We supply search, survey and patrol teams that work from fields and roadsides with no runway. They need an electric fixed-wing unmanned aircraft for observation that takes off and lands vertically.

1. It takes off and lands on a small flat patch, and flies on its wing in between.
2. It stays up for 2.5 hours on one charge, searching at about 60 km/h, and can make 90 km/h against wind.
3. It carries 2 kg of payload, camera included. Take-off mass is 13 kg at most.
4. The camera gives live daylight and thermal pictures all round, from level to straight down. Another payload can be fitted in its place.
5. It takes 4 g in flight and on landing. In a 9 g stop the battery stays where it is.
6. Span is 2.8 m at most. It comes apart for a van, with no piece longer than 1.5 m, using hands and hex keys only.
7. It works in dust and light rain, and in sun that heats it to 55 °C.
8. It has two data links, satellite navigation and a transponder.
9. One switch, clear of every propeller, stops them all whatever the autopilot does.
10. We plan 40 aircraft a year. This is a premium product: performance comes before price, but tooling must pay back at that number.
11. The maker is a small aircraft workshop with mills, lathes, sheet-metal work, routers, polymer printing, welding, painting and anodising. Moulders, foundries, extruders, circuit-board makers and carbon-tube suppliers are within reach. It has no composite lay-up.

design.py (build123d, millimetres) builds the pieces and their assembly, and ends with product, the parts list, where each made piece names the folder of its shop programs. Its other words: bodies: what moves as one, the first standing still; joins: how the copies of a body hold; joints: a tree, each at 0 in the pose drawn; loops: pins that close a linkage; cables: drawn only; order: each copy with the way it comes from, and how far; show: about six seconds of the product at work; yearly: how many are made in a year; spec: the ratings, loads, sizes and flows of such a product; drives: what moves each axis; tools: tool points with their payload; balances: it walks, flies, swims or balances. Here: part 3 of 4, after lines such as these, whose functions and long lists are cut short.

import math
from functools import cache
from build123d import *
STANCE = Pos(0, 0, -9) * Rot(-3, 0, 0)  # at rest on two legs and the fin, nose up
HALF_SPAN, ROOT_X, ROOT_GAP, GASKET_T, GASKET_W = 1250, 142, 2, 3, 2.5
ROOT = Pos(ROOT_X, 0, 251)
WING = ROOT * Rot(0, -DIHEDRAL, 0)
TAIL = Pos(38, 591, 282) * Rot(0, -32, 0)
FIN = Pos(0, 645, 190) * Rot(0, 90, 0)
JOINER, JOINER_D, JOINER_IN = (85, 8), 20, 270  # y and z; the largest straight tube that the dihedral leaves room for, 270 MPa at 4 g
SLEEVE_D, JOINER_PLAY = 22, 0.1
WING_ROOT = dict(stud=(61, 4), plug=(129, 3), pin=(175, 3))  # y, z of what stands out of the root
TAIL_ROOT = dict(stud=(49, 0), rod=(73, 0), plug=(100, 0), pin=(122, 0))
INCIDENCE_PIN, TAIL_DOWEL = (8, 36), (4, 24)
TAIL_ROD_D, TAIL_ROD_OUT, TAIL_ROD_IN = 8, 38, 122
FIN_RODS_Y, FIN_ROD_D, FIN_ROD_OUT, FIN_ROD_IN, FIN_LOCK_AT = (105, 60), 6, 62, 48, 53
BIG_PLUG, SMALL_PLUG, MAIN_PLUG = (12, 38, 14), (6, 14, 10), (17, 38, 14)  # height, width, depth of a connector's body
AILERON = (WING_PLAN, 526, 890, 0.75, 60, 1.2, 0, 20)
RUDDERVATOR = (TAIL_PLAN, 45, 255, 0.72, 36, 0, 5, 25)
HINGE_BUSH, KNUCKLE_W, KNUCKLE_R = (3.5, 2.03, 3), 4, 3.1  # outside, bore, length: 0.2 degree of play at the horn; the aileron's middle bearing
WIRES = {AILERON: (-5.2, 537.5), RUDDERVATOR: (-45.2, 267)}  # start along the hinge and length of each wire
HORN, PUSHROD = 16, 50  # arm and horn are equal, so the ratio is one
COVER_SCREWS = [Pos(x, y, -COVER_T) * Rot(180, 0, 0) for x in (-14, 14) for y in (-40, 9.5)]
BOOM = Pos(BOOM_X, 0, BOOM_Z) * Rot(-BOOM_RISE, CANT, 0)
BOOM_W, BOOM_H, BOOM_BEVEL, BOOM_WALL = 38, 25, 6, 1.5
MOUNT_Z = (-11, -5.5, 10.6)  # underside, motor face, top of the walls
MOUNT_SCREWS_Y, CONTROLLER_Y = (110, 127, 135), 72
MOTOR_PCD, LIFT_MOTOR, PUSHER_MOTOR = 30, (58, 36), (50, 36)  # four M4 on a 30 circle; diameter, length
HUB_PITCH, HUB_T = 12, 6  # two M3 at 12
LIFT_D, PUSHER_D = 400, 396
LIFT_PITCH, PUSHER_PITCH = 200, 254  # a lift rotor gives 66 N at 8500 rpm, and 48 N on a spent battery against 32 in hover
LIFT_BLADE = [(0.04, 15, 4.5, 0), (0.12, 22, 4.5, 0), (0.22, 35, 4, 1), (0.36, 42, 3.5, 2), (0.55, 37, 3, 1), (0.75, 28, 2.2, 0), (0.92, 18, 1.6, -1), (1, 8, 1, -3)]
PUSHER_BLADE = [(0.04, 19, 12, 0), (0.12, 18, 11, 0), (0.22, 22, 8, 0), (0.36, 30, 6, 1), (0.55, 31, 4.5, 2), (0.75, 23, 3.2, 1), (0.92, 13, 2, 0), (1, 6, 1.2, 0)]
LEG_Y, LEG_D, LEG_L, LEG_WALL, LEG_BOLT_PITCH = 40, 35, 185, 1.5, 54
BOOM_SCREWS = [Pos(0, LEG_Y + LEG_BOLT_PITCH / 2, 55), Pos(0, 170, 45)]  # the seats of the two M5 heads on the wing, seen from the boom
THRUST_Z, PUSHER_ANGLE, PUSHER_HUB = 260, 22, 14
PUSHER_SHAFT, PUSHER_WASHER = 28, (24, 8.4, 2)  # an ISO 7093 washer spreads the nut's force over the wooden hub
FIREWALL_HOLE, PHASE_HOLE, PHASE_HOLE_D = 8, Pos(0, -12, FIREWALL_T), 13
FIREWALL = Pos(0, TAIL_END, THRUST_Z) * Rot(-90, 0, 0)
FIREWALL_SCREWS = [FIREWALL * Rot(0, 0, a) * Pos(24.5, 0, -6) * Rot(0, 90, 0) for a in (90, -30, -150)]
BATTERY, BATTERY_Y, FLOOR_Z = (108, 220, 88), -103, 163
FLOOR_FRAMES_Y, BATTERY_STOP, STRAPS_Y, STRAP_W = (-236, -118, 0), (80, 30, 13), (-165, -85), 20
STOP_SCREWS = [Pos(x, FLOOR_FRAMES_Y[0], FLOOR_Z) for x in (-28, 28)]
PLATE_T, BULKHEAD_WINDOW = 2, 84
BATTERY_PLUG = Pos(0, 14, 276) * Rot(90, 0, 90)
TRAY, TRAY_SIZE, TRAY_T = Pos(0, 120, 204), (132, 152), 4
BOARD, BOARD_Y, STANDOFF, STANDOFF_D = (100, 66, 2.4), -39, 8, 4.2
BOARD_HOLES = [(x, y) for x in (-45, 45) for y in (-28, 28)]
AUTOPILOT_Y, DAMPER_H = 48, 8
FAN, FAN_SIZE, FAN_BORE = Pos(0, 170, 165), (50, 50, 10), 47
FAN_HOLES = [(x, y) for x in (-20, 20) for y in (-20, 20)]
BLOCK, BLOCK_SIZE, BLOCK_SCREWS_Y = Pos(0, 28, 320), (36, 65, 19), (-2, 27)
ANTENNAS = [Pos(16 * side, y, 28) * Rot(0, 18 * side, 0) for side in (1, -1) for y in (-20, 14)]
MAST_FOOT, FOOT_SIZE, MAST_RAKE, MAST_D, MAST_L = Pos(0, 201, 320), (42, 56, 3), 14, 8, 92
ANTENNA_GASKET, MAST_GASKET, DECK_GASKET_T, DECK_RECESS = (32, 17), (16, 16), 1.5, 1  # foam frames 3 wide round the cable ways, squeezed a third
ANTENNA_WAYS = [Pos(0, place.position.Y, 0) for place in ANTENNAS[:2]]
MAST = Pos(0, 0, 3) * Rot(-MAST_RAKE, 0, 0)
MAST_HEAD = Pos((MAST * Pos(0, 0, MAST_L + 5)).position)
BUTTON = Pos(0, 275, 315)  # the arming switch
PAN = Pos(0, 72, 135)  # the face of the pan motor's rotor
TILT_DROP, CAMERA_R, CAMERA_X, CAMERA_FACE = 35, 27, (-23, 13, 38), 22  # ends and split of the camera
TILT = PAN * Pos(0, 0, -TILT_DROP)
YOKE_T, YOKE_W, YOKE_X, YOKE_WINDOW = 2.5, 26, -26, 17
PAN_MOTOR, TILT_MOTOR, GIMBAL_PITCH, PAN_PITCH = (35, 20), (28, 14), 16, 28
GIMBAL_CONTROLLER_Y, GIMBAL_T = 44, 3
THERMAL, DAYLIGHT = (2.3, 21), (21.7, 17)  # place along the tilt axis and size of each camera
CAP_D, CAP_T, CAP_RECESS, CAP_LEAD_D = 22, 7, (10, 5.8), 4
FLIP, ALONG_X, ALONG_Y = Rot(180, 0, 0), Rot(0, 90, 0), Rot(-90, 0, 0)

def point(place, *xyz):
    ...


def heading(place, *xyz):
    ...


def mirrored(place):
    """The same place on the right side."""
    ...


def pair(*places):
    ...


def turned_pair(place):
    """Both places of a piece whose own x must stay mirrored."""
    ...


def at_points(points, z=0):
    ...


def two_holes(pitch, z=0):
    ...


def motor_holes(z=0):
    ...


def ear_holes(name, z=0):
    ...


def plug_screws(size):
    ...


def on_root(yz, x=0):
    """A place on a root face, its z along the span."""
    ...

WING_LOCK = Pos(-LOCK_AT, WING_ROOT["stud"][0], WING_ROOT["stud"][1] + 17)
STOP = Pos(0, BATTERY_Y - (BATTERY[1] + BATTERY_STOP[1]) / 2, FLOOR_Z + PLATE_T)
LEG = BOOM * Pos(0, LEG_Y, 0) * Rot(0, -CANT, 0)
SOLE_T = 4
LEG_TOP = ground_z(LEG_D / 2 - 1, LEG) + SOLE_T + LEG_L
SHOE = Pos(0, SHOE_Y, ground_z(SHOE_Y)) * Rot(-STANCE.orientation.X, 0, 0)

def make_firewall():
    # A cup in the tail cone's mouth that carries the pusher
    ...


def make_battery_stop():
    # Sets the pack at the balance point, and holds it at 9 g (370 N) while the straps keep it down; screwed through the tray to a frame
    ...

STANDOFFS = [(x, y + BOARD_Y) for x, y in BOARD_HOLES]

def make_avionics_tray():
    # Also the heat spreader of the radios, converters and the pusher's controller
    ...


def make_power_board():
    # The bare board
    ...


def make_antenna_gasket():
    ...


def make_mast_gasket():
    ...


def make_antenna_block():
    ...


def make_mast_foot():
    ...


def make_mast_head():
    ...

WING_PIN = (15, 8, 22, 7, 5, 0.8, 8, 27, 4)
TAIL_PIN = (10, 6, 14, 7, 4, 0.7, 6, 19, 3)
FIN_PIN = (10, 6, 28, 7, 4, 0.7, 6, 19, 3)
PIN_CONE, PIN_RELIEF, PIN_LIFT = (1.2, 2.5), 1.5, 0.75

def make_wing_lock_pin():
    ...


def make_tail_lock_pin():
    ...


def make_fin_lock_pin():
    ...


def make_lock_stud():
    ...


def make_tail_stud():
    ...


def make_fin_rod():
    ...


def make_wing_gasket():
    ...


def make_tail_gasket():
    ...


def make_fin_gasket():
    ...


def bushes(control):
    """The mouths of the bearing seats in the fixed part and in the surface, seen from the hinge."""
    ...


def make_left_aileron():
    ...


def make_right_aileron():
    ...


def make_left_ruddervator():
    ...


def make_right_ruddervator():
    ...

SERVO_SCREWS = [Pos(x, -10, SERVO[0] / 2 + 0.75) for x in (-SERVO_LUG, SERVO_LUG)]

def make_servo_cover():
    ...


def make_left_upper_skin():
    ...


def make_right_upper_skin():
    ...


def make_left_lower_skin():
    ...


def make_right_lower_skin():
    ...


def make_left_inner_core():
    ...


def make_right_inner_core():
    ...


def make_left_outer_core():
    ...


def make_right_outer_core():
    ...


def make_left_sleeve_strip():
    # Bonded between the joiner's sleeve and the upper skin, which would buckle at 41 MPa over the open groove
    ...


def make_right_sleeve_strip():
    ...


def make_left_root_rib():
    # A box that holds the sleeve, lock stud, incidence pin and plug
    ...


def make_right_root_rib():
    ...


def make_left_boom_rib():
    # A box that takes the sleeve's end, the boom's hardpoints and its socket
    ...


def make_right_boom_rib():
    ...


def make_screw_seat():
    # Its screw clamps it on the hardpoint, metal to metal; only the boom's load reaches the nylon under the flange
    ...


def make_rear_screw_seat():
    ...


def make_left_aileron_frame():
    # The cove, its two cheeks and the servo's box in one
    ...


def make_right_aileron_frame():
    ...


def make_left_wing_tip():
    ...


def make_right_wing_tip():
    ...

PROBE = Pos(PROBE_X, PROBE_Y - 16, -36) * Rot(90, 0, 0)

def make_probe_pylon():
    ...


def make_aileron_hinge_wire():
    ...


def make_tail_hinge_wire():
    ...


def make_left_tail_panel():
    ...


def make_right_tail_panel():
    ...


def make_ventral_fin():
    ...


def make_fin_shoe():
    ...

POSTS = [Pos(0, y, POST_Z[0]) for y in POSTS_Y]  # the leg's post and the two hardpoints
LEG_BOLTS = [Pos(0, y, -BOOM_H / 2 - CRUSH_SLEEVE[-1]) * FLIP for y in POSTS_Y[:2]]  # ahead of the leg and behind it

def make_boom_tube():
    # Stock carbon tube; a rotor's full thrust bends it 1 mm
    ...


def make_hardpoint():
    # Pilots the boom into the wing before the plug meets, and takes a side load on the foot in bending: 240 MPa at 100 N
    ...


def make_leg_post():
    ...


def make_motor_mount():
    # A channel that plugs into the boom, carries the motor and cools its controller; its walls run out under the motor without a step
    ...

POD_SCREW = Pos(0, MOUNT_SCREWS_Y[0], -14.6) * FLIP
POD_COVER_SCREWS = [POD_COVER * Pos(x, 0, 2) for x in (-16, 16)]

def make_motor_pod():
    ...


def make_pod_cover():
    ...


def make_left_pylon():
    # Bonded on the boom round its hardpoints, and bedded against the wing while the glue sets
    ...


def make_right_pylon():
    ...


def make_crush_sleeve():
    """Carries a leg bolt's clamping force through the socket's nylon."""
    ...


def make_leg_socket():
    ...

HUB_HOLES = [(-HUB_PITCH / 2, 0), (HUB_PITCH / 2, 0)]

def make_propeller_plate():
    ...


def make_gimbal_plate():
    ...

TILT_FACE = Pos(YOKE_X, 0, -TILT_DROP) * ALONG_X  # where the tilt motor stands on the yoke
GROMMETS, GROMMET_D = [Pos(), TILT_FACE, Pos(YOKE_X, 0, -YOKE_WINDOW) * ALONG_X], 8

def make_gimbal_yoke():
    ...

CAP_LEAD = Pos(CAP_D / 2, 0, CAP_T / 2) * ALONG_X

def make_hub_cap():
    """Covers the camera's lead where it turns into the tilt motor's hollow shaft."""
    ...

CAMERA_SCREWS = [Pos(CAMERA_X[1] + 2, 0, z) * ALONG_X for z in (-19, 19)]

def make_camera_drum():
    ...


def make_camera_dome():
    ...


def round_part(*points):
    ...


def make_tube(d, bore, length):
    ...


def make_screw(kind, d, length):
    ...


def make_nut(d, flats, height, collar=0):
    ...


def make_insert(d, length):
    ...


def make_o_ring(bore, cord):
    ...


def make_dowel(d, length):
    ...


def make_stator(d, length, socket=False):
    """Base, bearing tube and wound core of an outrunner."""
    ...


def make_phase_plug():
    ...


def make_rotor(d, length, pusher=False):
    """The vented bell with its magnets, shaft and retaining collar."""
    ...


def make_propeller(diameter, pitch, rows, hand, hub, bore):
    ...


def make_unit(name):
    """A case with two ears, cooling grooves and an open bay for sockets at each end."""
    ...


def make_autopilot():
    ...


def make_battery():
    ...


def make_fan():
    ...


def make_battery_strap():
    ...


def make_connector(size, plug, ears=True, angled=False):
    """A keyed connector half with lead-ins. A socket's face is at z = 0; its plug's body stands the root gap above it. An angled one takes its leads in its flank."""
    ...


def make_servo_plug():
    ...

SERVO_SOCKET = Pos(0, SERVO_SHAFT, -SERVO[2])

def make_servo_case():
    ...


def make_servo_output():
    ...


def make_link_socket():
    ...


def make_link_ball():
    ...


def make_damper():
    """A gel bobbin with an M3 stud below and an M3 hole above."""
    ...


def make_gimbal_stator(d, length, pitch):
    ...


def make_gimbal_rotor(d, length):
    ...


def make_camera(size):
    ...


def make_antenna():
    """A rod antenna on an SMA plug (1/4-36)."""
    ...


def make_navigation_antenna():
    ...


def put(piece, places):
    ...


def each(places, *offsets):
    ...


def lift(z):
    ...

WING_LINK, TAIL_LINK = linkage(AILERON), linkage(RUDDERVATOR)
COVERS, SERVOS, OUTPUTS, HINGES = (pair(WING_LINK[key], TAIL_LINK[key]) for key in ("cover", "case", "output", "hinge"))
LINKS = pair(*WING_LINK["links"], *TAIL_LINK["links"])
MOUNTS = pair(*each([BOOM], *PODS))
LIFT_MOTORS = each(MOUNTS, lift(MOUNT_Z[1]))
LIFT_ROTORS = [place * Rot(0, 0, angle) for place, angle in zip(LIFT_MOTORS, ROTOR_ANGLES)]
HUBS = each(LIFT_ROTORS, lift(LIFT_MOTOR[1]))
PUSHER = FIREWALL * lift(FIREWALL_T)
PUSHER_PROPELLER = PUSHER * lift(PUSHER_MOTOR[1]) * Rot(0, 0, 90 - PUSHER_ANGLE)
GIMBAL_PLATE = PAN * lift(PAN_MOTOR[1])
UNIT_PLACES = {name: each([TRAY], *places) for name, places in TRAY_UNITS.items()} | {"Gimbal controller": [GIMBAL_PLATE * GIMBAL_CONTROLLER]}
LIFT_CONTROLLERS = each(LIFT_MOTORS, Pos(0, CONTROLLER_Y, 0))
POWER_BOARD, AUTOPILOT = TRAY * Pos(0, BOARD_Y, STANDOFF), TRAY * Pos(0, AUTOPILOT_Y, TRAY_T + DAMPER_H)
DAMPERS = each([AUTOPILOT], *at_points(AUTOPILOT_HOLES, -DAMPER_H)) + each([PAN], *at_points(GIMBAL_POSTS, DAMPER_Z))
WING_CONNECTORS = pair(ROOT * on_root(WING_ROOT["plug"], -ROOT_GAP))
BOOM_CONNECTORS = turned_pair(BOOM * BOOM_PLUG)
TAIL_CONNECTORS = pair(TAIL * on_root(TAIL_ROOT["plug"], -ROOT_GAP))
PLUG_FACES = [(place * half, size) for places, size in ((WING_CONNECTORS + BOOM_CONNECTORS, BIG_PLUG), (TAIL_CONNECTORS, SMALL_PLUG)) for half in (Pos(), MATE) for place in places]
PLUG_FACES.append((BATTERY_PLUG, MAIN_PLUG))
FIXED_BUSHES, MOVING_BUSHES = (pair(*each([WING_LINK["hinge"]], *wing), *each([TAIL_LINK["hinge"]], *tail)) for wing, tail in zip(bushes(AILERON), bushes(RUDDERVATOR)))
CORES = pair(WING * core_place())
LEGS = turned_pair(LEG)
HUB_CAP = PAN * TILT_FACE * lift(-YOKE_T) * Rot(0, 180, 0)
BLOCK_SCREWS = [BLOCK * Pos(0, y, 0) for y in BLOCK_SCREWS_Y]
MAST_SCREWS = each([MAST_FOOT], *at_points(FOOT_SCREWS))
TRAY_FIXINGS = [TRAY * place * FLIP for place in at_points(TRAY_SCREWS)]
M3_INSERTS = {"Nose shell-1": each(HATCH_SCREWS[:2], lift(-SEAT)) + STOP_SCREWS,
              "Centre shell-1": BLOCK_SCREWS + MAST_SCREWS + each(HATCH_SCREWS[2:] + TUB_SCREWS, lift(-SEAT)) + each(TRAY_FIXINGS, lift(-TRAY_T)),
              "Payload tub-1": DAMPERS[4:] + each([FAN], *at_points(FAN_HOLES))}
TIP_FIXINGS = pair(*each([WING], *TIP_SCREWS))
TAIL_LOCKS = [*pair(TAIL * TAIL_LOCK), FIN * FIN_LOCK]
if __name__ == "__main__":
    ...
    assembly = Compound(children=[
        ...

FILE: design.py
        *put(make_battery_stop(), [STOP]),  # Battery stop
        *put(make_screw("ISO7380", 3, 8), each(STOP_SCREWS, lift(2 * PLATE_T))),  # Stop screw
        *put(make_screw("ISO7380", 3, 8), TRAY_FIXINGS),  # Tray screw
        *put(make_battery(), [Pos(0, BATTERY_Y, FLOOR_Z + PLATE_T)]),  # Battery
        *put(make_battery_strap(), [Pos(0, y, FLOOR_Z) for y in STRAPS_Y]),  # Battery strap
        *put(make_connector(MAIN_PLUG, False), [BATTERY_PLUG]),  # Battery socket
        *put(make_connector(MAIN_PLUG, True, ears=False), [BATTERY_PLUG]),  # Battery plug
        *put(make_avionics_tray(), [TRAY]),  # Avionics tray
        *put(make_tube(STANDOFF_D, 3, STANDOFF), each([TRAY], *at_points(STANDOFFS))),  # Standoff
        *put(make_power_board(), [POWER_BOARD]),  # Power board
        *put(make_screw("ISO7380", 3, 8), each([POWER_BOARD], *at_points(BOARD_HOLES, BOARD[2]))),  # Board screw
        *put(make_damper(), DAMPERS[:4]),  # Damper
        *put(make_damper(), DAMPERS[4:]),  # Gimbal damper
        *put(make_screw("ISO7380", 3, 6), each(DAMPERS[:4], lift(DAMPER_H + 2)) + each(DAMPERS[4:], lift(DAMPER_H + GIMBAL_T))),  # Damper screw
        *put(make_autopilot(), [AUTOPILOT]),  # Autopilot
        *put(make_fan(), [FAN]),  # Fan
        *put(make_screw("ISO4762", 3, 14), each([FAN], *at_points(FAN_HOLES, FAN_SIZE[2]))),  # Fan screw
        *put(make_unit("Radio"), UNIT_PLACES["Radio"]),  # Radio
        *put(make_unit("Transponder"), UNIT_PLACES["Transponder"]),  # Transponder
        *put(make_unit("Navigation receiver"), UNIT_PLACES["Navigation receiver"]),  # Navigation receiver
        *put(make_unit("Converter"), UNIT_PLACES["Converter"]),  # Converter
        *put(make_unit("Gimbal controller"), UNIT_PLACES["Gimbal controller"]),  # Gimbal controller
        *put(make_unit("Speed controller"), LIFT_CONTROLLERS + UNIT_PLACES["Speed controller"]),  # Speed controller
        *put(make_screw("ISO7380", 3, 5), [screw for name, places in UNIT_PLACES.items() for screw in each(places, *ear_holes(name, 2))]),  # Unit screw
        *put(round_part((0, -16), (6, -16), (6, 0), (8, 0), (8, 4), (5, 4), (5, 6), (0, 6)), [BUTTON]),  # Arming switch
        *put(make_nut(12, 14, 2.5), [BUTTON * lift(-5) * FLIP]),  # Panel nut
        *put(make_antenna_block(), [BLOCK]),  # Antenna block
        *put(round_part((0, -12), (2.5, -12), (2.5, -5), (4.5, -5), (4.5, -3), (3.175, -3), (3.175, 9), (0, 9)), each([BLOCK], *ANTENNAS)),  # Antenna jack
        *put(make_nut(6.35, 8, 1.6), each([BLOCK], *ANTENNAS)),  # Jack nut
        *put(make_antenna(), each([BLOCK], *each(ANTENNAS, lift(2)))),  # Antenna
        *put(make_antenna_gasket(), each([BLOCK * lift(DECK_RECESS - DECK_GASKET_T)], *ANTENNA_WAYS)),  # Antenna gasket
        *put(make_mast_gasket(), [MAST_FOOT * lift(DECK_RECESS - DECK_GASKET_T)]),  # Mast gasket
        *put(make_mast_foot(), [MAST_FOOT]),  # Mast foot
        *put(make_tube(MAST_D, 6, MAST_L), [MAST_FOOT * MAST]),  # Mast
        *put(make_mast_head(), [MAST_FOOT * MAST_HEAD]),  # Mast head
        *put(make_navigation_antenna(), [MAST_FOOT * MAST_HEAD]),  # Navigation antenna
        *put(make_screw("ISO7380", 3, 6), each([MAST_FOOT * MAST_HEAD * Rot(0, 0, 90) * FLIP], *two_holes(23, 2))),  # Mast screw
        *put(make_screw("ISO4762", 3, 8), each(BLOCK_SCREWS, lift(4)) + each(MAST_SCREWS, lift(FOOT_SIZE[2]))),  # Deck screw
        *put(make_firewall(), [FIREWALL]),  # Firewall
        *put(make_phase_plug(), [FIREWALL * PHASE_HOLE]),  # Phase plug
        *put(make_screw("ISO7380", 3, 6), FIREWALL_SCREWS),  # Firewall screw
        *put(make_stator(*PUSHER_MOTOR, socket=True), [PUSHER]),  # Pusher stator
        *put(make_rotor(*PUSHER_MOTOR, pusher=True), [PUSHER]),  # Pusher rotor
        *put(make_propeller(PUSHER_D, PUSHER_PITCH, PUSHER_BLADE, -1, PUSHER_HUB, 8), [PUSHER_PROPELLER]),  # Pusher propeller
        *put(make_tube(*PUSHER_WASHER), [PUSHER_PROPELLER * lift(PUSHER_HUB)]),  # Pusher washer
        *put(make_nut(8, 13, 6.8, 2.4), [PUSHER_PROPELLER * lift(PUSHER_HUB + PUSHER_WASHER[2])]),  # Pusher nut
        *put(make_tube(SLEEVE_D, JOINER_D, 2 * (ROOT_X - 3)), [ROOT * on_root(JOINER, 3 - 2 * ROOT_X)]),  # Centre sleeve
        *put(make_tube(JOINER_D - JOINER_PLAY, 16, 2 * (ROOT_X + JOINER_IN)), [ROOT * on_root(JOINER, -2 * ROOT_X - JOINER_IN)]),  # Wing joiner
        *put(make_tube(SLEEVE_D, JOINER_D, JOINER_IN), pair(ROOT * on_root(JOINER, 0.5))),  # Wing sleeve
        *put(make_left_upper_skin(), [WING]),  # Left upper skin
        *put(make_right_upper_skin(), [mirrored(WING)]),  # Right upper skin
        *put(make_left_lower_skin(), [WING]),  # Left lower skin
        *put(make_right_lower_skin(), [mirrored(WING)]),  # Right lower skin
        *put(make_left_inner_core(), CORES[:1]),  # Left inner core
        *put(make_right_inner_core(), CORES[1:]),  # Right inner core
        *put(make_left_outer_core(), CORES[:1]),  # Left outer core
        *put(make_right_outer_core(), CORES[1:]),  # Right outer core
        *put(make_left_sleeve_strip(), [WING]),  # Left sleeve strip
        *put(make_right_sleeve_strip(), [mirrored(WING)]),  # Right sleeve strip
        *put(make_left_root_rib(), [WING]),  # Left root rib
        *put(make_right_root_rib(), [mirrored(WING)]),  # Right root rib
        *put(make_left_boom_rib(), [WING]),  # Left boom rib
        *put(make_right_boom_rib(), [mirrored(WING)]),  # Right boom rib
        *put(make_left_aileron_frame(), [WING]),  # Left aileron frame
        *put(make_right_aileron_frame(), [mirrored(WING)]),  # Right aileron frame
        *put(make_left_wing_tip(), [WING]),  # Left wing tip
        *put(make_right_wing_tip(), [mirrored(WING)]),  # Right wing tip
        *put(make_screw("TAPPING", 2.2, 6.5), TIP_FIXINGS),  # Tip screw
        *put(make_left_aileron(), [WING_LINK["surface"]]),  # Left aileron
        *put(make_right_aileron(), [mirrored(WING_LINK["surface"])]),  # Right aileron
        *put(make_aileron_hinge_wire(), pair(WING_LINK["hinge"] * Pos(WIRES[AILERON][0], 0, 0) * ALONG_X)),  # Aileron hinge wire
        *put(make_tube(*HINGE_BUSH), each(FIXED_BUSHES + MOVING_BUSHES, FLIP)),  # Hinge bush
        *put(make_wing_gasket(), pair(WING * Pos(-GASKET_T / 2, 0, 0))),  # Wing gasket
        *put(make_lock_stud(), turned_pair(ROOT * on_root(WING_ROOT["stud"]))),  # Lock stud
        *put(make_tail_stud(), turned_pair(TAIL * on_root(TAIL_ROOT["stud"]))),  # Tail stud
        *put(make_dowel(*INCIDENCE_PIN), pair(ROOT * on_root(WING_ROOT["pin"], -INCIDENCE_PIN[1] / 2))),  # Incidence pin
        *put(make_insert(5, 8), pair(ROOT * WING_LOCK)),  # Wing lock insert
        *put(make_wing_lock_pin(), pair(ROOT * WING_LOCK * lift(PIN_LIFT))),  # Wing lock pin
        *put(make_o_ring(5, 1), pair(ROOT * WING_LOCK * lift(PIN_LIFT / 2))),  # Wing lock ring
        *put(make_connector(BIG_PLUG, False), WING_CONNECTORS),  # Power socket
        *put(make_connector(BIG_PLUG, False, angled=True), BOOM_CONNECTORS),  # Boom socket
        *put(make_connector(BIG_PLUG, True), WING_CONNECTORS + BOOM_CONNECTORS),  # Power plug
        *put(make_screw("TAPPING", 2.2, 6.5), [face * screw for face, size in PLUG_FACES for screw in plug_screws(size)]),  # Plug screw
        *put(make_probe_pylon(), [WING]),  # Probe pylon
        *put(round_part((0, -20), (3, -20), (3, 40), (2, 44), (0.8, 45), (0.8, 30), (0, 30)), [WING * PROBE]),  # Airspeed probe
        *put(make_left_tail_panel(), [TAIL]),  # Left tail panel
        *put(make_right_tail_panel(), [mirrored(TAIL)]),  # Right tail panel
        *put(make_left_ruddervator(), [TAIL_LINK["surface"]]),  # Left ruddervator
        *put(make_right_ruddervator(), [mirrored(TAIL_LINK["surface"])]),  # Right ruddervator
        *put(make_tail_hinge_wire(), pair(TAIL_LINK["hinge"] * Pos(WIRES[RUDDERVATOR][0], 0, 0) * ALONG_X)),  # Tail hinge wire
        *put(make_tube(TAIL_ROD_D, 6, TAIL_ROD_OUT + TAIL_ROD_IN), pair(TAIL * on_root(TAIL_ROOT["rod"], -TAIL_ROD_OUT))),  # Tail rod
        *put(make_dowel(*TAIL_DOWEL), pair(TAIL * on_root(TAIL_ROOT["pin"], -TAIL_DOWEL[1] / 2))),  # Tail pin
        *put(make_tail_gasket(), pair(TAIL * Pos(-GASKET_T / 2, 0, 0))),  # Tail gasket
        *put(make_connector(SMALL_PLUG, False), TAIL_CONNECTORS),  # Tail socket
        *put(make_connector(SMALL_PLUG, True), TAIL_CONNECTORS),  # Tail plug
        *put(make_insert(4, 6), TAIL_LOCKS),  # Tail lock insert
        *put(make_tail_lock_pin(), each(TAIL_LOCKS[:2], lift(PIN_LIFT))),  # Tail lock pin
        *put(make_fin_lock_pin(), each(TAIL_LOCKS[2:], lift(PIN_LIFT))),  # Fin lock pin
        *put(make_o_ring(4, 1), each(TAIL_LOCKS, lift(PIN_LIFT / 2))),  # Tail lock ring
        *put(make_ventral_fin(), [FIN]),  # Ventral fin
        *put(make_fin_rod(), [FIN * on_root((y, 0)) for y in FIN_RODS_Y]),  # Fin rod
        *put(make_fin_gasket(), [FIN * Pos(-GASKET_T / 2, 0, 0)]),  # Fin gasket
        *put(make_fin_shoe(), [SHOE]),  # Fin shoe
        *put(make_servo_cover(), COVERS),  # Servo cover
        *put(make_servo_case(), SERVOS),  # Servo case
        *put(make_servo_output(), OUTPUTS),  # Servo output
        *put(make_servo_plug(), each(SERVOS, SERVO_SOCKET)),  # Servo plug
        *put(make_screw("TAPPING", 2.2, 6.5), each(COVERS, *SERVO_SCREWS)),  # Servo screw
        *put(make_screw("TAPPING", 2.2, 6.5), each(COVERS, *COVER_SCREWS)),  # Servo cover screw
        *put(make_link_socket(), LINKS),  # Link socket
        *put(make_link_ball(), LINKS),  # Link ball
        *put(round_part((0, 0), (1.25, 0), (1.25, -35), (0, -35)), each(LINKS[::2], Pos(0, PUSHROD / 2 + 17.5, 0) * ALONG_Y)),  # Pushrod
        *put(make_nut(2.5, 5, 2), each(LINKS, Pos(0, 15, 0) * ALONG_Y)),  # Pushrod nut

        *put(make_screw("ISO4762", 2, 10), each(LINKS, lift(2.5))),  # Link screw
        *put(make_nut(2, 4, 1.6), [place * lift(-5 - 0.5 * (k % 2)) * FLIP for k, place in enumerate(LINKS)]),  # Link nut
        *put(make_boom_tube(), pair(BOOM)),  # Boom tube
        *put(make_left_pylon(), [BOOM]),  # Left pylon
        *put(make_right_pylon(), [mirrored(BOOM)]),  # Right pylon
        *put(make_leg_post(), pair(BOOM * POSTS[0])),  # Leg post
        *put(make_hardpoint(), pair(*each([BOOM], *POSTS[1:]))),  # Hardpoint
        *put(make_screw_seat(), pair(BOOM * BOOM_SCREWS[0])),  # Screw seat
        *put(make_rear_screw_seat(), pair(BOOM * BOOM_SCREWS[1])),  # Rear screw seat
        *put(make_screw("ISO4762", 5, 30), pair(BOOM * BOOM_SCREWS[0])),  # Front boom screw
        *put(make_screw("ISO7380", 5, 20), pair(BOOM * BOOM_SCREWS[1])),  # Rear boom screw
        *put(make_screw("ISO7380", 5, 12), pair(BOOM * POSTS[2] * lift(-BOOM_WALL) * FLIP)),  # Pylon bolt
        *put(make_screw("ISO7380", 5, 20), pair(*each([BOOM], *LEG_BOLTS))),  # Leg bolt
        *put(make_crush_sleeve(), pair(*each([BOOM], *LEG_BOLTS))),  # Crush sleeve
        *put(make_leg_socket(), LEGS),  # Leg socket
        *put(make_tube(LEG_D, LEG_D - 2 * LEG_WALL, -LEG_L), each(LEGS, lift(LEG_TOP))),  # Leg
        *put(round_part((0, -SOLE_T), (16.5, -SOLE_T), (17.5, 1 - SOLE_T), (17.5, 0), (15.6, 0), *((r, z + rib) for rib in (2, 5, 8) for r, z in ((15.6, 0), (16.4, 0.2), (15.6, 2))), (15, 12), (13, 12), (13, 0), (0, 0)), each(LEGS, lift(LEG_TOP - LEG_L))),  # Foot
        *put(make_motor_mount(), MOUNTS),  # Motor mount
        *put(make_motor_pod(), MOUNTS),  # Motor pod
        *put(make_pod_cover(), MOUNTS),  # Pod cover
        *put(make_screw("TAPPING", 2.2, 6.5), each(MOUNTS, *POD_COVER_SCREWS)),  # Pod cover screw
        *put(make_screw("ISO7380", 3, 8), each(MOUNTS, POD_SCREW)),  # Pod screw
        *put(make_screw("ISO7380", 3, 6), each(MOUNTS, *(Pos(0, y, -BOOM_H / 2) * FLIP for y in MOUNT_SCREWS_Y[1:]))),  # Mount screw
        *put(make_screw("ISO7380", 3, 5), each(LIFT_CONTROLLERS, *ear_holes("Speed controller", 2))),  # Controller screw
        *put(make_stator(*LIFT_MOTOR), LIFT_MOTORS),  # Lift stator
        *put(make_rotor(*LIFT_MOTOR), LIFT_ROTORS),  # Lift rotor
        *put(make_screw("ISO7380", 4, 10), each(each(MOUNTS, lift(MOUNT_Z[0]) * FLIP), *motor_holes())),  # Motor screw
        *put(make_screw("ISO7380", 4, 8), each([FIREWALL * FLIP], *motor_holes())),  # Pusher motor screw
        *put(make_propeller(LIFT_D, LIFT_PITCH, LIFT_BLADE, -1, HUB_T, 4), HUBS[::3]),  # Clockwise propeller
        *put(make_propeller(LIFT_D, LIFT_PITCH, LIFT_BLADE, 1, HUB_T, 4), HUBS[1:3]),  # Anticlockwise propeller
        *put(make_propeller_plate(), each(HUBS, lift(HUB_T))),  # Propeller plate
        *put(make_screw("ISO4762", 3, 14), each(HUBS, *at_points(HUB_HOLES, HUB_T + PLATE_T))),  # Propeller screw
        *put(make_gimbal_plate(), [GIMBAL_PLATE]),  # Gimbal plate
        *put(make_gimbal_stator(*PAN_MOTOR, PAN_PITCH), [GIMBAL_PLATE * FLIP]),  # Pan stator
        *put(make_gimbal_rotor(*PAN_MOTOR), [GIMBAL_PLATE * FLIP]),  # Pan rotor
        *put(round_part((3, 0), (10, 0), (10, 2), (6.25, 2), (6.25, 14), (0, 14), (0, 10), (3, 10)), [GIMBAL_PLATE * lift(GIMBAL_T)]),  # Slip ring case
        *put(round_part((0, -8), (2.95, -8), (2.95, 9.9), (0, 9.9)), [GIMBAL_PLATE * lift(GIMBAL_T)]),  # Slip ring rotor
        *put(make_gimbal_yoke(), [PAN]),  # Gimbal yoke
        *put(make_tube(GROMMET_D, 6, -YOKE_T), each([PAN], *GROMMETS)),  # Grommet
        *put(make_screw("ISO7380", 2.5, 6), each([GIMBAL_PLATE], *two_holes(PAN_PITCH, GIMBAL_T))),  # Pan screw
        *put(make_screw("ISO7380", 2.5, 5), each([PAN * TILT_FACE], *two_holes(GIMBAL_PITCH, TILT_MOTOR[1] + 2))),  # Tilt screw
        *put(make_screw("ISO7380", 2.5, 6), each([PAN * FLIP], *two_holes(GIMBAL_PITCH, YOKE_T))),  # Yoke screw
        *put(make_gimbal_stator(*TILT_MOTOR, GIMBAL_PITCH), [PAN * TILT_FACE]),  # Tilt stator
        *put(make_gimbal_rotor(*TILT_MOTOR), [PAN * TILT_FACE]),  # Tilt rotor
        *put(make_hub_cap(), [HUB_CAP]),  # Hub cap
        *put(make_tube(CAP_LEAD_D, 2.8, -7), [HUB_CAP * CAP_LEAD]),  # Cap grommet
        *put(make_screw("ISO7380", 2.5, 12), each([HUB_CAP], *two_holes(GIMBAL_PITCH, CAP_T))),  # Hub screw
        *put(make_camera_drum(), [TILT]),  # Camera drum
        *put(make_camera_dome(), [TILT]),  # Camera dome
        *put(make_screw("TAPPING", 2.2, 6.5), each([TILT], *CAMERA_SCREWS)),  # Camera screw
        *put(make_camera(THERMAL[1]), [TILT * Pos(THERMAL[0], 0, 0)]),  # Thermal camera
        *put(make_camera(DAYLIGHT[1]), [TILT * Pos(DAYLIGHT[0], 0, 0)]),  # Daylight camera
        *put(round_part((0, 0), (7, 0), (7, -1), (0, -1)), [TILT * Pos(THERMAL[0], CAMERA_FACE, 0) * ALONG_Y]),  # Thermal window
        *put(round_part((0, 0), (7, 0), (7, -1), (0, -1)), [TILT * Pos(DAYLIGHT[0], CAMERA_FACE, 0) * ALONG_Y]),  # Daylight window
    ])


# ---------------------------------------------------------------- the product

GREY, BLACK, DARK = "#8f939b paint", "black plastic", "#3d434b paint"
LAMINATE = "phenolic laminate"
SIDES = ("Left", "Right")


def made(material, finish, *names, **more):
    return {name: {"folder": name.lower().replace(" ", "_"), "material": material, "finish": finish, **more} for name in names}


def bought(what, finish, material, grams, *threads):
    return {"bought": what, "finish": finish, "material": material, "grams": grams, **({"threads": list(threads)} if threads else {})}


def thread(d, pitch, place, z0, z1, male=False):
    return {"male": male, "d": d, "pitch": pitch, "from": list(point(place, 0, 0, z0)), "to": list(point(place, 0, 0, z1))}


def handed(*names):
    return [f"{side} {name}" for name in names for side in SIDES]


def copies(name, first, count=1):
    return [f"{name}-{first + k}" for k in range(count)]


def share(name, k, count):
    """The copies that belong to the k-th of several like units."""
    return copies(name, k * count + 1, count)


def at(place, *xyz):
    return [round(v, 4) for v in point(STANCE * place, *xyz)]


def way(place, *xyz):
    return [round(v, 6) for v in heading(STANCE * place, *(xyz or (0, 0, 1)))]


LIFT_UNIT = "brushless outrunner motor 58 x 36, 44 V 2000 W, two ball bearings"
PUSHER_UNIT = "brushless outrunner motor 50 x 36, 44 V 1800 W, M8 shaft, two ball bearings"
SERVO_UNIT = "digital wing servo 30 x 10 x 35, 7.4 V 1.0 N m, steel gears 300:1, with arm"
PAN_UNIT = "hollow-shaft gimbal motor 35 x 20, 12 V 10 W, with encoder and bearings"
TILT_UNIT = "hollow-shaft gimbal motor 28 x 14, 12 V 6 W, with encoder and bearings"
ALLOY, STEEL = "aluminium 6061-T6", "stainless steel 304"
STANDARD = {
    "INSERT M3x4": ["Shell insert"], "INSERT M4x6": ["Tail lock insert"], "INSERT M5x8": ["Wing lock insert"], "STANDOFF M3x8": ["Standoff"],
    "ISO7380 M2.5x5": ["Tilt screw"], "ISO7380 M2.5x6": ["Yoke screw", "Pan screw"], "ISO7380 M2.5x12": ["Hub screw"], "ISO7380 M3x5": ["Unit screw", "Controller screw"],
    "ISO7380 M3x6": ["Firewall screw", "Damper screw", "Mast screw", "Mount screw"], "ISO7380 M3x8": ["Cover screw", "Tray screw", "Pod screw", "Board screw", "Stop screw"], "ISO7380 M4x8": ["Pusher motor screw"], "ISO7380 M4x10": ["Motor screw"],
    "ISO7380 M5x12": ["Pylon bolt"], "ISO7380 M5x20": ["Rear boom screw", "Leg bolt"], "ISO4762 M2x10": ["Link screw"], "ISO4762 M3x8": ["Deck screw"], "ISO4762 M3x14": ["Propeller screw", "Fan screw"],
    "ISO4762 M5x30": ["Front boom screw"], "TAPPING 2.2x6.5": ["Servo screw", "Servo cover screw", "Camera screw", "Tip screw", "Plug screw", "Pod cover screw"], "ISO4032 M2": ["Link nut"],
    "ORING 5x1": ["Wing lock ring"], "ORING 4x1": ["Tail lock ring"], "ISO4032 M2.5": ["Pushrod nut"],
    "ISO7040 M8": ["Pusher nut"], "ISO2338 8x36": ["Incidence pin"], "ISO2338 4x24": ["Tail pin"], "ROD M2.5x35": ["Pushrod"],
}
PIECES = {
    **made("PA12", GREY, "Centre shell", "Nose shell", "Rear shell", "Tail cone", "Nose hatch", "Ventral fin", "Servo cover", "Motor pod", "Pod cover", *handed("wing tip", "aileron", "tail panel", "ruddervator")),
    **made("PA12", "#5d5658 paint", "Payload tub"),
    **made("PA12", DARK, "Camera drum", "Camera dome"),
    **made("PA12", BLACK, "Antenna block", "Mast foot", "Mast head", "Probe pylon", "Leg socket", *handed("pylon")),
    **made("PA12", "grey plastic", "Battery stop", *handed("root rib", "boom rib", "aileron frame")),
    **made("aluminium 5052-H32", GREY, *handed("upper skin", "lower skin")),
    **made("foam", "#d8cfa8 plastic", *handed("inner core", "outer core", "sleeve strip")),  # rigid PVC foam
    **made(LAMINATE, BLACK, "Battery tray"),
    **made("FR4", "green plastic", "Power board"),
    **made("foam", "black rubber", "Wing gasket", "Tail gasket", "Fin gasket", "Antenna gasket", "Mast gasket"),
    **made("rubber EPDM", "grey rubber", "Fin shoe"),
    **made(STEEL, "stainless steel", "Aileron hinge wire", "Tail hinge wire"),
    **made("aluminium 5052-H32", "aluminium", "Avionics tray", "Gimbal plate", "Gimbal yoke"),
    **made("aluminium 5052-H32", "#17181a anodised", "Propeller plate"),
    **made(ALLOY, "aluminium", "Firewall", "Motor mount", "Hub cap", "Screw seat", "Rear screw seat", "Crush sleeve"),
    **made("aluminium 7075-T6", "aluminium", "Lock stud", "Tail stud", "Fin rod", "Hardpoint", "Leg post"),
    **{name: made("aluminium 7075-T6", "#17181a anodised", name, threads=[thread(*pin[4:6], Pos(), -PIN_RELIEF, -pin[6], True)])[name]
       for name, pin in (("Wing lock pin", WING_PIN), ("Tail lock pin", TAIL_PIN), ("Fin lock pin", FIN_PIN))},
    **{name: {"bought": size, "finish": "blackened steel" if "4762" in size else "stainless steel"} if size[:3] in ("ISO", "TAP", "ROD") else {"bought": size} for size, names in STANDARD.items() for name in names},
    "Battery": bought("lithium-ion battery pack of 12 pouch cells, 44 V 24 Ah 1060 Wh, in a hard case with lifting loop, 250 A fuse, protection and thermistor", "#24446e plastic", "PVC", 4200),
    "Battery strap": bought("webbing strap 20 mm with buckle", "black fabric", "fabric", 9),
    "Battery socket": bought("anti-spark battery socket 250 A, with ears", "yellow plastic", "PA6", 24),
    "Battery plug": bought("anti-spark battery plug 250 A", "yellow plastic", "PA6", 22),
    "Power socket": bought("hybrid socket, 2 power contacts 90 A and 9 signal, floating 0.5 on its ears", BLACK, "PA6", 10),
    "Boom socket": bought("right-angle hybrid socket, 2 power contacts 90 A and 9 signal, floating 0.5 on its ears", BLACK, "PA6", 10),
    "Power plug": bought("hybrid plug, 2 power contacts 90 A and 9 signal, floating 0.5 on its ears", BLACK, "PA6", 10),
    "Tail socket": bought("keyed servo socket, 3 pins 5 A, floating 0.5 on its ears", BLACK, "PA6", 1),
    "Tail plug": bought("keyed servo plug, 3 pins 5 A, floating 0.5 on its ears", BLACK, "PA6", 1),
    "Servo plug": bought("keyed crimp plug, 3 pins 3 A", "white plastic", "PA6", 0.3),
    "Phase plug": bought("keyed round motor plug, 3 pins 60 A", "yellow plastic", "PA6", 6),
    "Fan": bought("axial fan 50 x 50 x 10, IP55, 12 V 1.5 W", BLACK, "PBT-GF30", 18),
    "Autopilot": bought("autopilot with inertial unit and barometer, 5 V 3 W", "#d9731f plastic", "ABS", 60),
    "Radio": bought("data link radio, two antenna ports, 12 V 6 W", "aluminium", ALLOY, 45),
    "Transponder": bought("Mode S transponder with patch antenna, 12 V 2 W", "black paint", ALLOY, 45),
    "Navigation receiver": bought("satellite navigation receiver, 5 V 1 W", "black paint", ALLOY, 20),
    "Converter": bought("step-down converter, 100 V in, set to 5, 7.4 or 12 V, 8 A", "#2c58a0 plastic", ALLOY, 18),
    "Gimbal controller": bought("two-axis gimbal controller with two-channel video encoder, 12 V 3 W", BLACK, "ABS", 14),
    "Speed controller": bought("brushless speed controller for 12 cells, 100 V 60 A, opto-isolated throttle", "black paint", ALLOY, 36),
    "Arming switch": bought("sealed latching changeover push switch 12 mm, 24 V 2 A, with panel seal", BLACK, "PA6", 5, thread(12, 0.75, Pos(), 0, -12, True)),
    "Panel nut": bought("panel nut M12 x 0.75, serrated", "brass", "brass C360", 1.2, thread(12, 0.75, Pos(), 0, 2.5)),
    "Hatch seal": bought("closed-cell foam seal 3 x 1, self-adhesive", "black rubber", "foam", 1),
    # 60 g of autopilot and 240 g of gimbal each stand on four at 29 Hz, and feel a tenth of the rotors' 100 Hz
    **{name: bought(f"silicone gel bobbin mount 8 x 8, {rate} N/mm, M3 stud and hole", "blue rubber", "silicone", 1.5, thread(3, 0.5, Pos(), 0, -3, True), thread(3, 0.5, Pos(), DAMPER_H, 3.5))
       for name, rate in (("Damper", 0.5), ("Gimbal damper", 2))},
    "Antenna": bought("rod antenna 92 mm, SMA", BLACK, "ABS", 9, thread(6.35, 0.706, Pos(), 0, 7)),
    "Antenna jack": bought("SMA bulkhead jack", "brass", "brass C360", 3, thread(6.35, 0.706, Pos(), -3, 9, True)),
    "Jack nut": bought("panel nut 1/4-36, serrated", "brass", "brass C360", 0.4, thread(6.35, 0.706, Pos(), 0, 1.6)),
    "Navigation antenna": bought("satellite navigation disc antenna 66 x 7 with three-axis compass, 5 V", BLACK, "ASA", 30, *(thread(3, 0.5, Rot(0, 0, 90) * place, 0, 5) for place in two_holes(23))),
    "Mast": bought("roll-wrapped carbon tube 8 x 6 x 92", BLACK, "carbon fibre", 3),
    "Tail rod": bought("roll-wrapped carbon tube 8 x 6 x 160", BLACK, "carbon fibre", 5.5),
    "Wing joiner": bought("roll-wrapped carbon telescope tube 20 x 16 x 824, ground to 19.9", BLACK, "carbon fibre", 141),
    "Centre sleeve": bought("roll-wrapped carbon tube 22 x 20 x 278", BLACK, "carbon fibre", 27),
    "Wing sleeve": bought("roll-wrapped carbon tube 22 x 20 x 270", BLACK, "carbon fibre", 27),
    "Boom tube": bought("octagonal carbon tube 38 x 25 x 1.5 x 560, cut and drilled by its supplier", GREY, "carbon fibre", 136),
    "Leg": bought("roll-wrapped carbon tube 35 x 32 x 185", BLACK, "carbon fibre", 45),
    "Hinge bush": bought("plain bearing 2 x 3.5 x 3, dry-running", "#3a3a3a plastic", "PA6", 0.03),
    "Airspeed probe": bought("pitot probe 6 mm with pressure sensor, 5 V", "black paint", ALLOY, 8),
    "Grommet": bought("rubber cable bush 8 x 6 x 2.5", "black rubber", "rubber EPDM", 0.1),
    "Cap grommet": bought("rubber cable bush 4 x 2.8 x 7", "black rubber", "rubber EPDM", 0.1),
    "Foot": bought("ribbed rubber tube plug for 35 x 1.5", "black rubber", "rubber EPDM", 8),
    "Lift stator": bought(LIFT_UNIT, "copper", ALLOY, 150, *(thread(4, 0.7, place, 0, 6) for place in motor_holes())),
    "Lift rotor": bought(LIFT_UNIT, "black paint", ALLOY, 95, *(thread(3, 0.5, place, 0, -7.5) for place in at_points(HUB_HOLES, LIFT_MOTOR[1]))),
    "Pusher stator": bought(PUSHER_UNIT, "copper", ALLOY, 150, *(thread(4, 0.7, place, 0, 6) for place in motor_holes())),
    "Pusher rotor": bought(PUSHER_UNIT, "aluminium", ALLOY, 90, thread(8, 1.25, lift(PUSHER_MOTOR[1]), 12, PUSHER_SHAFT, True)),
    "Pusher washer": bought("large plain washer 8.4 x 24 x 2, to ISO 7093", "stainless steel", STEEL, 6.3),
    "Clockwise propeller": bought("carbon propeller 400 x 200, clockwise", "#35353a plastic", "carbon fibre", 32),
    "Anticlockwise propeller": bought("carbon propeller 400 x 200, anticlockwise", "#35353a plastic", "carbon fibre", 32),
    "Pusher propeller": bought("wooden pusher propeller 396 x 254", "walnut", "beech", 34),
    "Servo case": bought(SERVO_UNIT, "black paint", ALLOY, 23),
    "Servo output": bought(SERVO_UNIT, "black paint", ALLOY, 2),
    "Link socket": bought("ball link M2.5, ball 4.8", BLACK, "PA6", 0.3, thread(2.5, 0.45, ALONG_Y, 15, 5)),
    "Link ball": bought("ball link M2.5, ball 4.8", "stainless steel", STEEL, 0.3),
    "Pan stator": bought(PAN_UNIT, "black paint", ALLOY, 32, *(thread(2.5, 0.45, place, 0, 4) for place in two_holes(PAN_PITCH))),
    "Pan rotor": bought(PAN_UNIT, "black paint", ALLOY, 22, *(thread(2.5, 0.45, place, 0, -4) for place in two_holes(GIMBAL_PITCH, PAN_MOTOR[1]))),
    "Tilt stator": bought(TILT_UNIT, "black paint", ALLOY, 16, *(thread(2.5, 0.45, place, 0, 4) for place in two_holes(GIMBAL_PITCH))),
    "Tilt rotor": bought(TILT_UNIT, "black paint", ALLOY, 12, *(thread(2.5, 0.45, place, 0, -4) for place in two_holes(GIMBAL_PITCH, TILT_MOTOR[1]))),
    "Slip ring case": bought("capsule slip ring 12.5 mm, 18 ways 2 A, for video", BLACK, "ABS", 5),
    "Slip ring rotor": bought("capsule slip ring 12.5 mm, 18 ways 2 A, for video", BLACK, "ABS", 2),
    "Thermal camera": bought("thermal camera core 21 x 21 with lens, 5 V 1 W", "aluminium", ALLOY, 22),
    "Daylight camera": bought("daylight camera module 17 x 17 with lens and inertial sensor, 5 V 1 W", BLACK, "ABS", 14),
    "Thermal window": bought("germanium window 14 x 1", "blackened steel", "glass", 0.8),
    "Daylight window": bought("glass window 14 x 1", "clear", "glass", 0.4),
}

BODIES, JOINTS, LOOPS, DRIVES, JOINS = {"airframe": ["Centre shell-1"]}, [], [], [], []


def axis(name, place, members, on="airframe", along=(0, 0, 1), **more):
    BODIES[name] = members
    JOINTS.append({"name": name, "type": "hinge", "on": on, "moves": name, "at": at(place), "axis": way(place, *along), **more})


def drive(joint, fixed, moving, rated, peak, speed):
    DRIVES.append({"joint": joint, "by": [fixed, moving], "rated": rated, "peak": peak, "speed": speed, "brake": False})


def bush_numbers(k, moving):
    """Which of all hinge bushes sit in the k-th surface, or in its fixed part."""
    counts = [len(bushes(control)[moving]) for control in (AILERON, RUDDERVATOR) * 2]
    return [moving * len(FIXED_BUSHES) + sum(counts[:k]) + n for n in range(counts[k])]


ROTOR_NAMES = [f"{side} {end} rotor" for side in ("left", "right") for end in ("front", "rear")]
PROPELLERS = ["Clockwise propeller-1", "Anticlockwise propeller-1", "Anticlockwise propeller-2", "Clockwise propeller-2"]  # diagonal pairs turn alike
SURFACES = [f"{side} {kind}" for side in SIDES for kind in ("aileron", "ruddervator")]
TOP_SPEED = 8500 * 6  # degrees a second
for k, name in enumerate(ROTOR_NAMES):
    axis(name, LIFT_MOTORS[k] * lift(15), [f"Lift rotor-{k + 1}", PROPELLERS[k], f"Propeller plate-{k + 1}", *share("Propeller screw", k, 2)])
    drive(name, f"Lift stator-{k + 1}", f"Lift rotor-{k + 1}", 0.8, 1.8, TOP_SPEED)
axis("pusher", PUSHER * lift(15), ["Pusher rotor-1", "Pusher propeller-1", "Pusher washer-1", "Pusher nut-1"])
drive("pusher", "Pusher stator-1", "Pusher rotor-1", 1.0, 1.8, TOP_SPEED)  # anticlockwise from behind, so its drag tightens the nut
for k, surface in enumerate(SURFACES):
    name, (droop, travel) = surface.lower(), (AILERON, RUDDERVATOR)[k % 2][6:]
    arm_end, horn_end = ([f"Link {piece}-{2 * k + end}" for piece in ("ball", "screw", "nut")] for end in (1, 2))
    axis(f"{name} servo", OUTPUTS[k], [f"Servo output-{k + 1}", *arm_end], along=(0, 0, 1 if k < 2 else -1), range=[droop - travel, droop + travel])
    axis(name, HINGES[k], [f"{surface}-1", *horn_end, *(f"Hinge bush-{n + 1}" for n in bush_numbers(k, True))], along=(1, 0, 0), range=[droop - travel, droop + travel])
    axis(f"{name} pushrod", LINKS[2 * k], [f"Pushrod-{k + 1}", *share("Link socket", k, 2), *share("Pushrod nut", k, 2)], on=f"{name} servo")
    LOOPS.append({"between": [f"{name} pushrod", name], "type": "ball", "at": at(LINKS[2 * k + 1]), "axis": way(LINKS[2 * k + 1])})
    drive(f"{name} servo", f"Servo case-{k + 1}", f"Servo output-{k + 1}", 0.6, 1.0, 400)
axis("gimbal pan", PAN * lift(10), ["Pan rotor-1", "Slip ring rotor-1", "Gimbal yoke-1", "Tilt stator-1", "Hub cap-1",
                                    *copies("Grommet", 1, 3), "Cap grommet-1", *copies("Yoke screw", 1, 2), *copies("Hub screw", 1, 2)])
axis("gimbal tilt", PAN * TILT_FACE * lift(6), ["Tilt rotor-1", "Camera drum-1", "Camera dome-1", "Thermal camera-1", "Daylight camera-1", "Thermal window-1", "Daylight window-1",
                                                *copies("Camera screw", 1, 2), *copies("Tilt screw", 1, 2)], on="gimbal pan", range=[-90, 20])
drive("gimbal pan", "Pan stator-1", "Pan rotor-1", 0.05, 0.12, 120)
drive("gimbal tilt", "Tilt stator-1", "Tilt rotor-1", 0.03, 0.04, 120)

# Order of assembly. A step that bonds or presses something in also lists that join.
# Leads are laid with the pieces that they pass, the wing's in the cores' open grooves; their crimped contacts then click into the plugs
# Screws in metal are set with threadlocker; those in inserts and those that hold the booms have a nylon patch
AIRFRAME, SPAN, INBOARD, DOWN, AFT, AHEAD = Pos(), (1, 0, 0), (-1, 0, 0), (0, 0, -1), (0, 1, 0), (0, -1, 0)


def join(names, to, how="glue"):
    JOINS.extend([name, to, how] for name in names)


def step(names, place=None, travel=30, along=(0, 0, 1), to=None, how="glue", **more):
    names = [names] if isinstance(names, str) else names
    if to:
        join(names, to, how)
    return {"put": names, **({"from": way(place, *along), "travel": travel} if place else {}), **more}


def group(name, *steps):
    return {"group": name, "steps": list(steps)}


def one_by_one(name, first, places, travel=20, **more):
    return [step(f"{name}-{first + k}", place, travel, **more) for k, place in enumerate(places)]


def inserts(host):
    # All brass inserts are knurled and melted in
    first = 1 + sum(len(M3_INSERTS[name]) for name in list(M3_INSERTS)[:list(M3_INSERTS).index(host)])
    return one_by_one("Shell insert", first, M3_INSERTS[host], 10, to=host, how="press")


PLUG_HALVES = [*copies("Power socket", 1, 2), *copies("Boom socket", 1, 2), *copies("Power plug", 1, 4), *copies("Tail socket", 1, 2), *copies("Tail plug", 1, 2), "Battery socket-1"]


def plug_steps(*names):
    """Each connector half goes onto its ledge and takes two screws."""
    return [step(what, PLUG_FACES[k][0]) for k in map(PLUG_HALVES.index, names) for what in (PLUG_HALVES[k], share("Plug screw", k, 2))]


def bush_steps(k, host, moving):
    """The bushes are strung on a hinge wire while their glue sets, which lines them up."""
    places = FIXED_BUSHES + MOVING_BUSHES
    return [step(f"Hinge bush-{n + 1}", to=host, path=[way(places[n], 0, 0, 4), way(HINGES[k], 0, 0, -20)]) for n in bush_numbers(k, moving)]


def surface_steps(k):
    name = SURFACES[k]
    return [group(name, step(f"{name}-1"), *bush_steps(k, f"{name}-1", True)), step(f"@{name}", HINGES[k], 70, AFT)]


def servo_steps(k):
    """The servo goes on its cover and takes its plug, the cover goes into the panel, then the pushrod goes on."""
    name, cover, link, case = SURFACES[k].lower(), COVERS[k], LINKS[2 * k], f"Servo case-{k + 1}"
    ends = [[f"Link socket-{2 * k + end}", f"Link ball-{2 * k + end}"] for end in (1, 2)]
    return [group(f"{name} drive", step(f"Servo cover-{k + 1}"), step([case, f"Servo output-{k + 1}"], cover), step(share("Servo screw", k, 2), cover),
                  step(f"Servo plug-{k + 1}", SERVOS[k], 15, DOWN, case, "press")),
            step(f"@{name} drive", cover, along=DOWN), step(share("Servo cover screw", k, 4), cover, along=DOWN),
            group(f"{name} link", step(f"Pushrod-{k + 1}"), *one_by_one("Pushrod nut", 2 * k + 1, LINKS[2 * k:2 * k + 2], along=AHEAD),
                  step(ends[0], link, along=AHEAD), step(ends[1], link, along=AFT)),
            step(f"@{name} link", link, 15), step(share("Link screw", k, 2), link, 15), step(share("Link nut", k, 2), link, 10, DOWN)]


def wing_steps(k):
    """The lower skin lies on a flat table, which sets the incidence. Ribs and cores butt end to end on it, flush with its root and trailing edge;
    the upper skin hooks over the nose, and a vacuum bag presses it on while the epoxy sets."""
    side, n = SIDES[k], k + 1
    wing, root, boom, out, back = pair(WING)[k], pair(ROOT)[k], pair(BOOM)[k], (SPAN, INBOARD)[k], (INBOARD, SPAN)[k]
    root_rib, boom_rib, frame, inner, outer, upper, lower = (f"{side} {name}-1" for name in ("root rib", "boom rib", "aileron frame", "inner core", "outer core", "upper skin", "lower skin"))
    sleeve, strip = f"Wing sleeve-{n}", f"{side} sleeve strip-1"
    for skin in (upper, lower):
        join([root_rib, boom_rib, frame, inner, outer], skin)
    join([root_rib, boom_rib], inner)
    join([frame], outer)
    join([strip], upper)
    probe = [step("Probe pylon-1", wing, along=DOWN, to=lower), step("Airspeed probe-1", wing, along=AHEAD, to="Probe pylon-1")] if k == 0 else []
    return group(f"{side} wing", step(lower),
                 group(f"{side} inner bay", step(root_rib), step(sleeve, root, 40, out, root_rib), step(inner, CORES[k], 50, DOWN), step(boom_rib, root, 40, out, sleeve), step(strip, wing, to=sleeve)),
                 step(f"@{side} inner bay", CORES[k], 50), step(outer, CORES[k], 50, to=boom_rib),
                 group(f"{side} cove", step(frame), *bush_steps(2 * k, frame, False)), step(f"@{side} cove", CORES[k], 50),
                 *plug_steps(f"Boom socket-{n}", f"Power plug-{n}"), step(upper, wing * Rot(-16, 0, 0), 260, AHEAD, lower), *surface_steps(2 * k),
                 step(f"Aileron hinge wire-{n}", HINGES[2 * k], 560, out), step(f"{side} wing tip-1", wing, 30, out), *one_by_one("Tip screw", 2 * k + 1, TIP_FIXINGS[2 * k:2 * k + 2]),
                 step([f"Screw seat-{n}", f"Rear screw seat-{n}"], boom, to=boom_rib), step([f"Lock stud-{n}", f"Incidence pin-{n}"], root, 30, back, root_rib),
                 step(f"Wing gasket-{n}", root, 30, back, root_rib), *servo_steps(2 * k), *probe)


def tail_steps(k):
    side, n, tail, back = SIDES[k], k + 1, pair(TAIL)[k], (INBOARD, SPAN)[k]
    fixed = f"{side} tail panel-1"
    return group(f"{side} tail", step(fixed), *bush_steps(2 * k + 1, fixed, False), *surface_steps(2 * k + 1), step(f"Tail hinge wire-{n}", HINGES[2 * k + 1], 280, back),
                 *plug_steps(f"Tail plug-{n}"), step([f"Tail rod-{n}", f"Tail stud-{n}", f"Tail pin-{n}"], tail, 130, back, fixed),
                 step(f"Tail gasket-{n}", tail, 50, back, fixed), *servo_steps(2 * k + 1))


def boom_steps(k):
    """Each motor's phases are plugged into its controller from above, before the pod's cover goes on."""
    side, n, boom = SIDES[k], k + 1, pair(BOOM)[k]
    tube, pylon, socket, steps = f"Boom tube-{n}", f"{side} pylon-1", f"Leg socket-{n}", []
    for m in (2 * k, 2 * k + 1):
        steps += [group(f"mount {m + 1}", step(f"Motor mount-{m + 1}"), step(f"Speed controller-{m + 1}", boom), step(share("Controller screw", m, 2), boom)),
                  step(f"@mount {m + 1}", MOUNTS[m], 60, AHEAD), step(share("Mount screw", m, 2), boom, along=DOWN),
                  step(f"Motor pod-{m + 1}", MOUNTS[m], 160, AHEAD), step(f"Pod screw-{m + 1}", boom, along=DOWN),
                  step([f"Lift stator-{m + 1}", f"Lift rotor-{m + 1}"], boom, 50), step(share("Motor screw", m, 4), boom, along=DOWN),
                  step(f"Pod cover-{m + 1}", boom), step(share("Pod cover screw", m, 2), boom)]
    join(share("Hardpoint", k, 2), pylon)
    return group(f"{side} boom", step(tube), step([f"Leg post-{n}", *share("Hardpoint", k, 2)], boom, to=tube), step(f"Pylon bolt-{n}", boom, along=DOWN),
                 step(pylon, boom, 40, to=tube), *plug_steps(f"Power plug-{n + 2}"), *steps,
                 group(f"{side} leg", step(socket), step(share("Crush sleeve", k, 2), boom, 60, DOWN, socket), step(f"Leg-{n}", LEG, 60, DOWN, socket), step(f"Foot-{n}", LEG, 20, DOWN, f"Leg-{n}", "press")),
                 step(f"@{side} leg", boom, 40, DOWN), step(share("Leg bolt", k, 2), boom, along=DOWN))


join(["Nose shell-1", "Rear shell-1", "Battery tray-1", "Hatch seal-1"], "Centre shell-1")
join(["Tail cone-1"], "Rear shell-1")
join(["Slip ring case-1"], "Gimbal plate-1")
join(["Slip ring rotor-1"], "Pan rotor-1")
ORDER = [
    step("Centre shell-1"), *inserts("Centre shell-1"), step(copies("Wing lock insert", 1, 2), AIRFRAME, to="Centre shell-1", how="press"),
    step("Centre sleeve-1", AIRFRAME, 300, SPAN, "Centre shell-1"), *plug_steps(*copies("Power socket", 1, 2)),
    step("Arming switch-1", AIRFRAME), step("Panel nut-1", AIRFRAME, 15, DOWN),
    group("nose", step("Nose shell-1"), *inserts("Nose shell-1"), step("Battery tray-1", AIRFRAME, 200, AFT, "Nose shell-1"), step("Battery stop-1", AIRFRAME), step(copies("Stop screw", 1, 2), AIRFRAME)),
    step("@nose", AIRFRAME, 100, AHEAD), step("Rear shell-1", AIRFRAME, along=AFT),
    group("tail cone", step("Tail cone-1"), *one_by_one("Tail lock insert", 1, TAIL_LOCKS, 30, to="Tail cone-1", how="press"), *plug_steps(*copies("Tail socket", 1, 2))),
    step("@tail cone", AIRFRAME, along=AFT),
    group("pusher drive", step("Firewall-1"), step(["Pusher stator-1", "Pusher rotor-1"], FIREWALL), step(copies("Pusher motor screw", 1, 4), FIREWALL, along=DOWN),
          step("Phase plug-1", FIREWALL, along=DOWN, to="Pusher stator-1", how="press")),
    step("@pusher drive", FIREWALL), *one_by_one("Firewall screw", 1, FIREWALL_SCREWS),
    group("avionics", step("Avionics tray-1"), step(copies("Standoff", 1, 4), AIRFRAME, along=DOWN, to="Avionics tray-1", how="press"),
          step(["Radio-1", "Radio-2", "Speed controller-5", "Transponder-1", "Navigation receiver-1", "Converter-3"], AIRFRAME, along=DOWN),
          step(copies("Unit screw", 1, 10) + copies("Unit screw", 15, 2), AIRFRAME, along=DOWN), step(copies("Converter", 1, 2), AIRFRAME), step(copies("Unit screw", 11, 4), AIRFRAME),
          step("Power board-1", AIRFRAME), step(copies("Board screw", 1, 4), AIRFRAME), step(copies("Damper", 1, 4), AIRFRAME), step("Autopilot-1", AIRFRAME), step(copies("Damper screw", 1, 4), AIRFRAME)),
    step("@avionics", AIRFRAME, 130, DOWN), step(copies("Tray screw", 1, 4), AIRFRAME, along=DOWN), *plug_steps("Battery socket-1"),
    group("payload", step("Payload tub-1"), *inserts("Payload tub-1"), step(copies("Gimbal damper", 1, 4), AIRFRAME), step("Fan-1", AIRFRAME), step(copies("Fan screw", 1, 4), AIRFRAME),
          group("pan drive", step("Gimbal plate-1"), step(["Pan stator-1", "Pan rotor-1"], AIRFRAME, along=DOWN), step(copies("Pan screw", 1, 2), AIRFRAME),
                step(["Slip ring case-1", "Slip ring rotor-1"], AIRFRAME), step("Gimbal controller-1", AIRFRAME), step(copies("Unit screw", 17, 2), AIRFRAME)),
          step("@pan drive", AIRFRAME, 70), step(copies("Damper screw", 5, 4), AIRFRAME),
          group("yoke", step("Gimbal yoke-1"), *one_by_one("Grommet", 1, GROMMETS, 6, to="Gimbal yoke-1")), step("@yoke", AIRFRAME, along=DOWN), step(copies("Yoke screw", 1, 2), AIRFRAME, along=DOWN),
          group("camera", step("Camera drum-1"), step("Thermal window-1", AIRFRAME, along=AFT, to="Camera drum-1"), step(["Tilt stator-1", "Tilt rotor-1"], AIRFRAME, along=INBOARD),
                step(copies("Tilt screw", 1, 2), AIRFRAME, 40, SPAN), step("Thermal camera-1", AIRFRAME, along=SPAN, to="Camera drum-1"),
                group("camera dome", step("Camera dome-1"), step("Daylight window-1", AIRFRAME, along=AFT, to="Camera dome-1"), step("Daylight camera-1", AIRFRAME, along=INBOARD, to="Camera dome-1")),
                step("@camera dome", AIRFRAME, along=SPAN), step(copies("Camera screw", 1, 2), AIRFRAME, 40, SPAN)),
          step("@camera", AIRFRAME, 60, SPAN), group("hub cap", step("Hub cap-1"), step("Cap grommet-1", AIRFRAME, to="Hub cap-1")),
          step("@hub cap", HUB_CAP), step(copies("Hub screw", 1, 2), HUB_CAP)),
    step("@payload", AIRFRAME, 70, DOWN), step(copies("Cover screw", 4, 4), AIRFRAME, along=DOWN),
    group("antennas", step("Antenna block-1"), *one_by_one("Antenna jack", 1, ANTENNAS, 45, along=DOWN), *one_by_one("Jack nut", 1, ANTENNAS)),
    step(copies("Antenna gasket", 1, 2) + ["Mast gasket-1"], AIRFRAME), step("@antennas", AIRFRAME), step(copies("Deck screw", 1, 2), AIRFRAME),
    *one_by_one("Antenna", 1, ANTENNAS), step("Mast foot-1", AIRFRAME), step(copies("Deck screw", 3, 4), AIRFRAME), step("Mast-1", MAST, to="Mast foot-1"),
    step("Mast head-1", MAST, to="Mast-1"), step("Navigation antenna-1", AIRFRAME), step(copies("Mast screw", 1, 2), AIRFRAME, 15, DOWN),
    step("Wing joiner-1", AIRFRAME, 550, SPAN), wing_steps(0), step("@Left wing", AIRFRAME, 270, SPAN), wing_steps(1), step("@Right wing", AIRFRAME, 270, INBOARD),
    step(copies("Wing lock ring", 1, 2), AIRFRAME), step(copies("Wing lock pin", 1, 2), AIRFRAME),
    *(item for k, side in enumerate(SIDES) for item in (boom_steps(k), step(f"@{side} boom", pair(BOOM)[k], 60, DOWN), step([f"Front boom screw-{k + 1}", f"Rear boom screw-{k + 1}"], pair(BOOM)[k], 50),
                                                         tail_steps(k), step(f"@{side} tail", TAIL_CONNECTORS[k], 50),
                                                         step(f"Tail lock ring-{k + 1}", TAIL_LOCKS[k], 10), step(f"Tail lock pin-{k + 1}", TAIL_LOCKS[k], 10))),
    group("fin", step("Ventral fin-1"), step(copies("Fin rod", 1, 2), AIRFRAME, 60, to="Ventral fin-1"), step("Fin gasket-1", AIRFRAME, 70, to="Ventral fin-1"), step("Fin shoe-1", SHOE, along=DOWN, to="Ventral fin-1")),
    step("@fin", AIRFRAME, 80, DOWN), step("Tail lock ring-3", TAIL_LOCKS[2]), step("Fin lock pin-1", TAIL_LOCKS[2]),
    step("Battery-1", path=[way(AIRFRAME, 0, 0, 14), way(AIRFRAME, 0, -65, 0), way(AIRFRAME, 0, 0, 160)]), step(copies("Battery strap", 1, 2), to="Battery-1", how="tie", in_place="threaded"),
    step("Battery plug-1", to="Battery socket-1", how="press", path=[way(AIRFRAME, 0, -80, 0), way(AIRFRAME, 0, 0, 80)]),  # like every plug, held by its spring contacts and pulled by hand
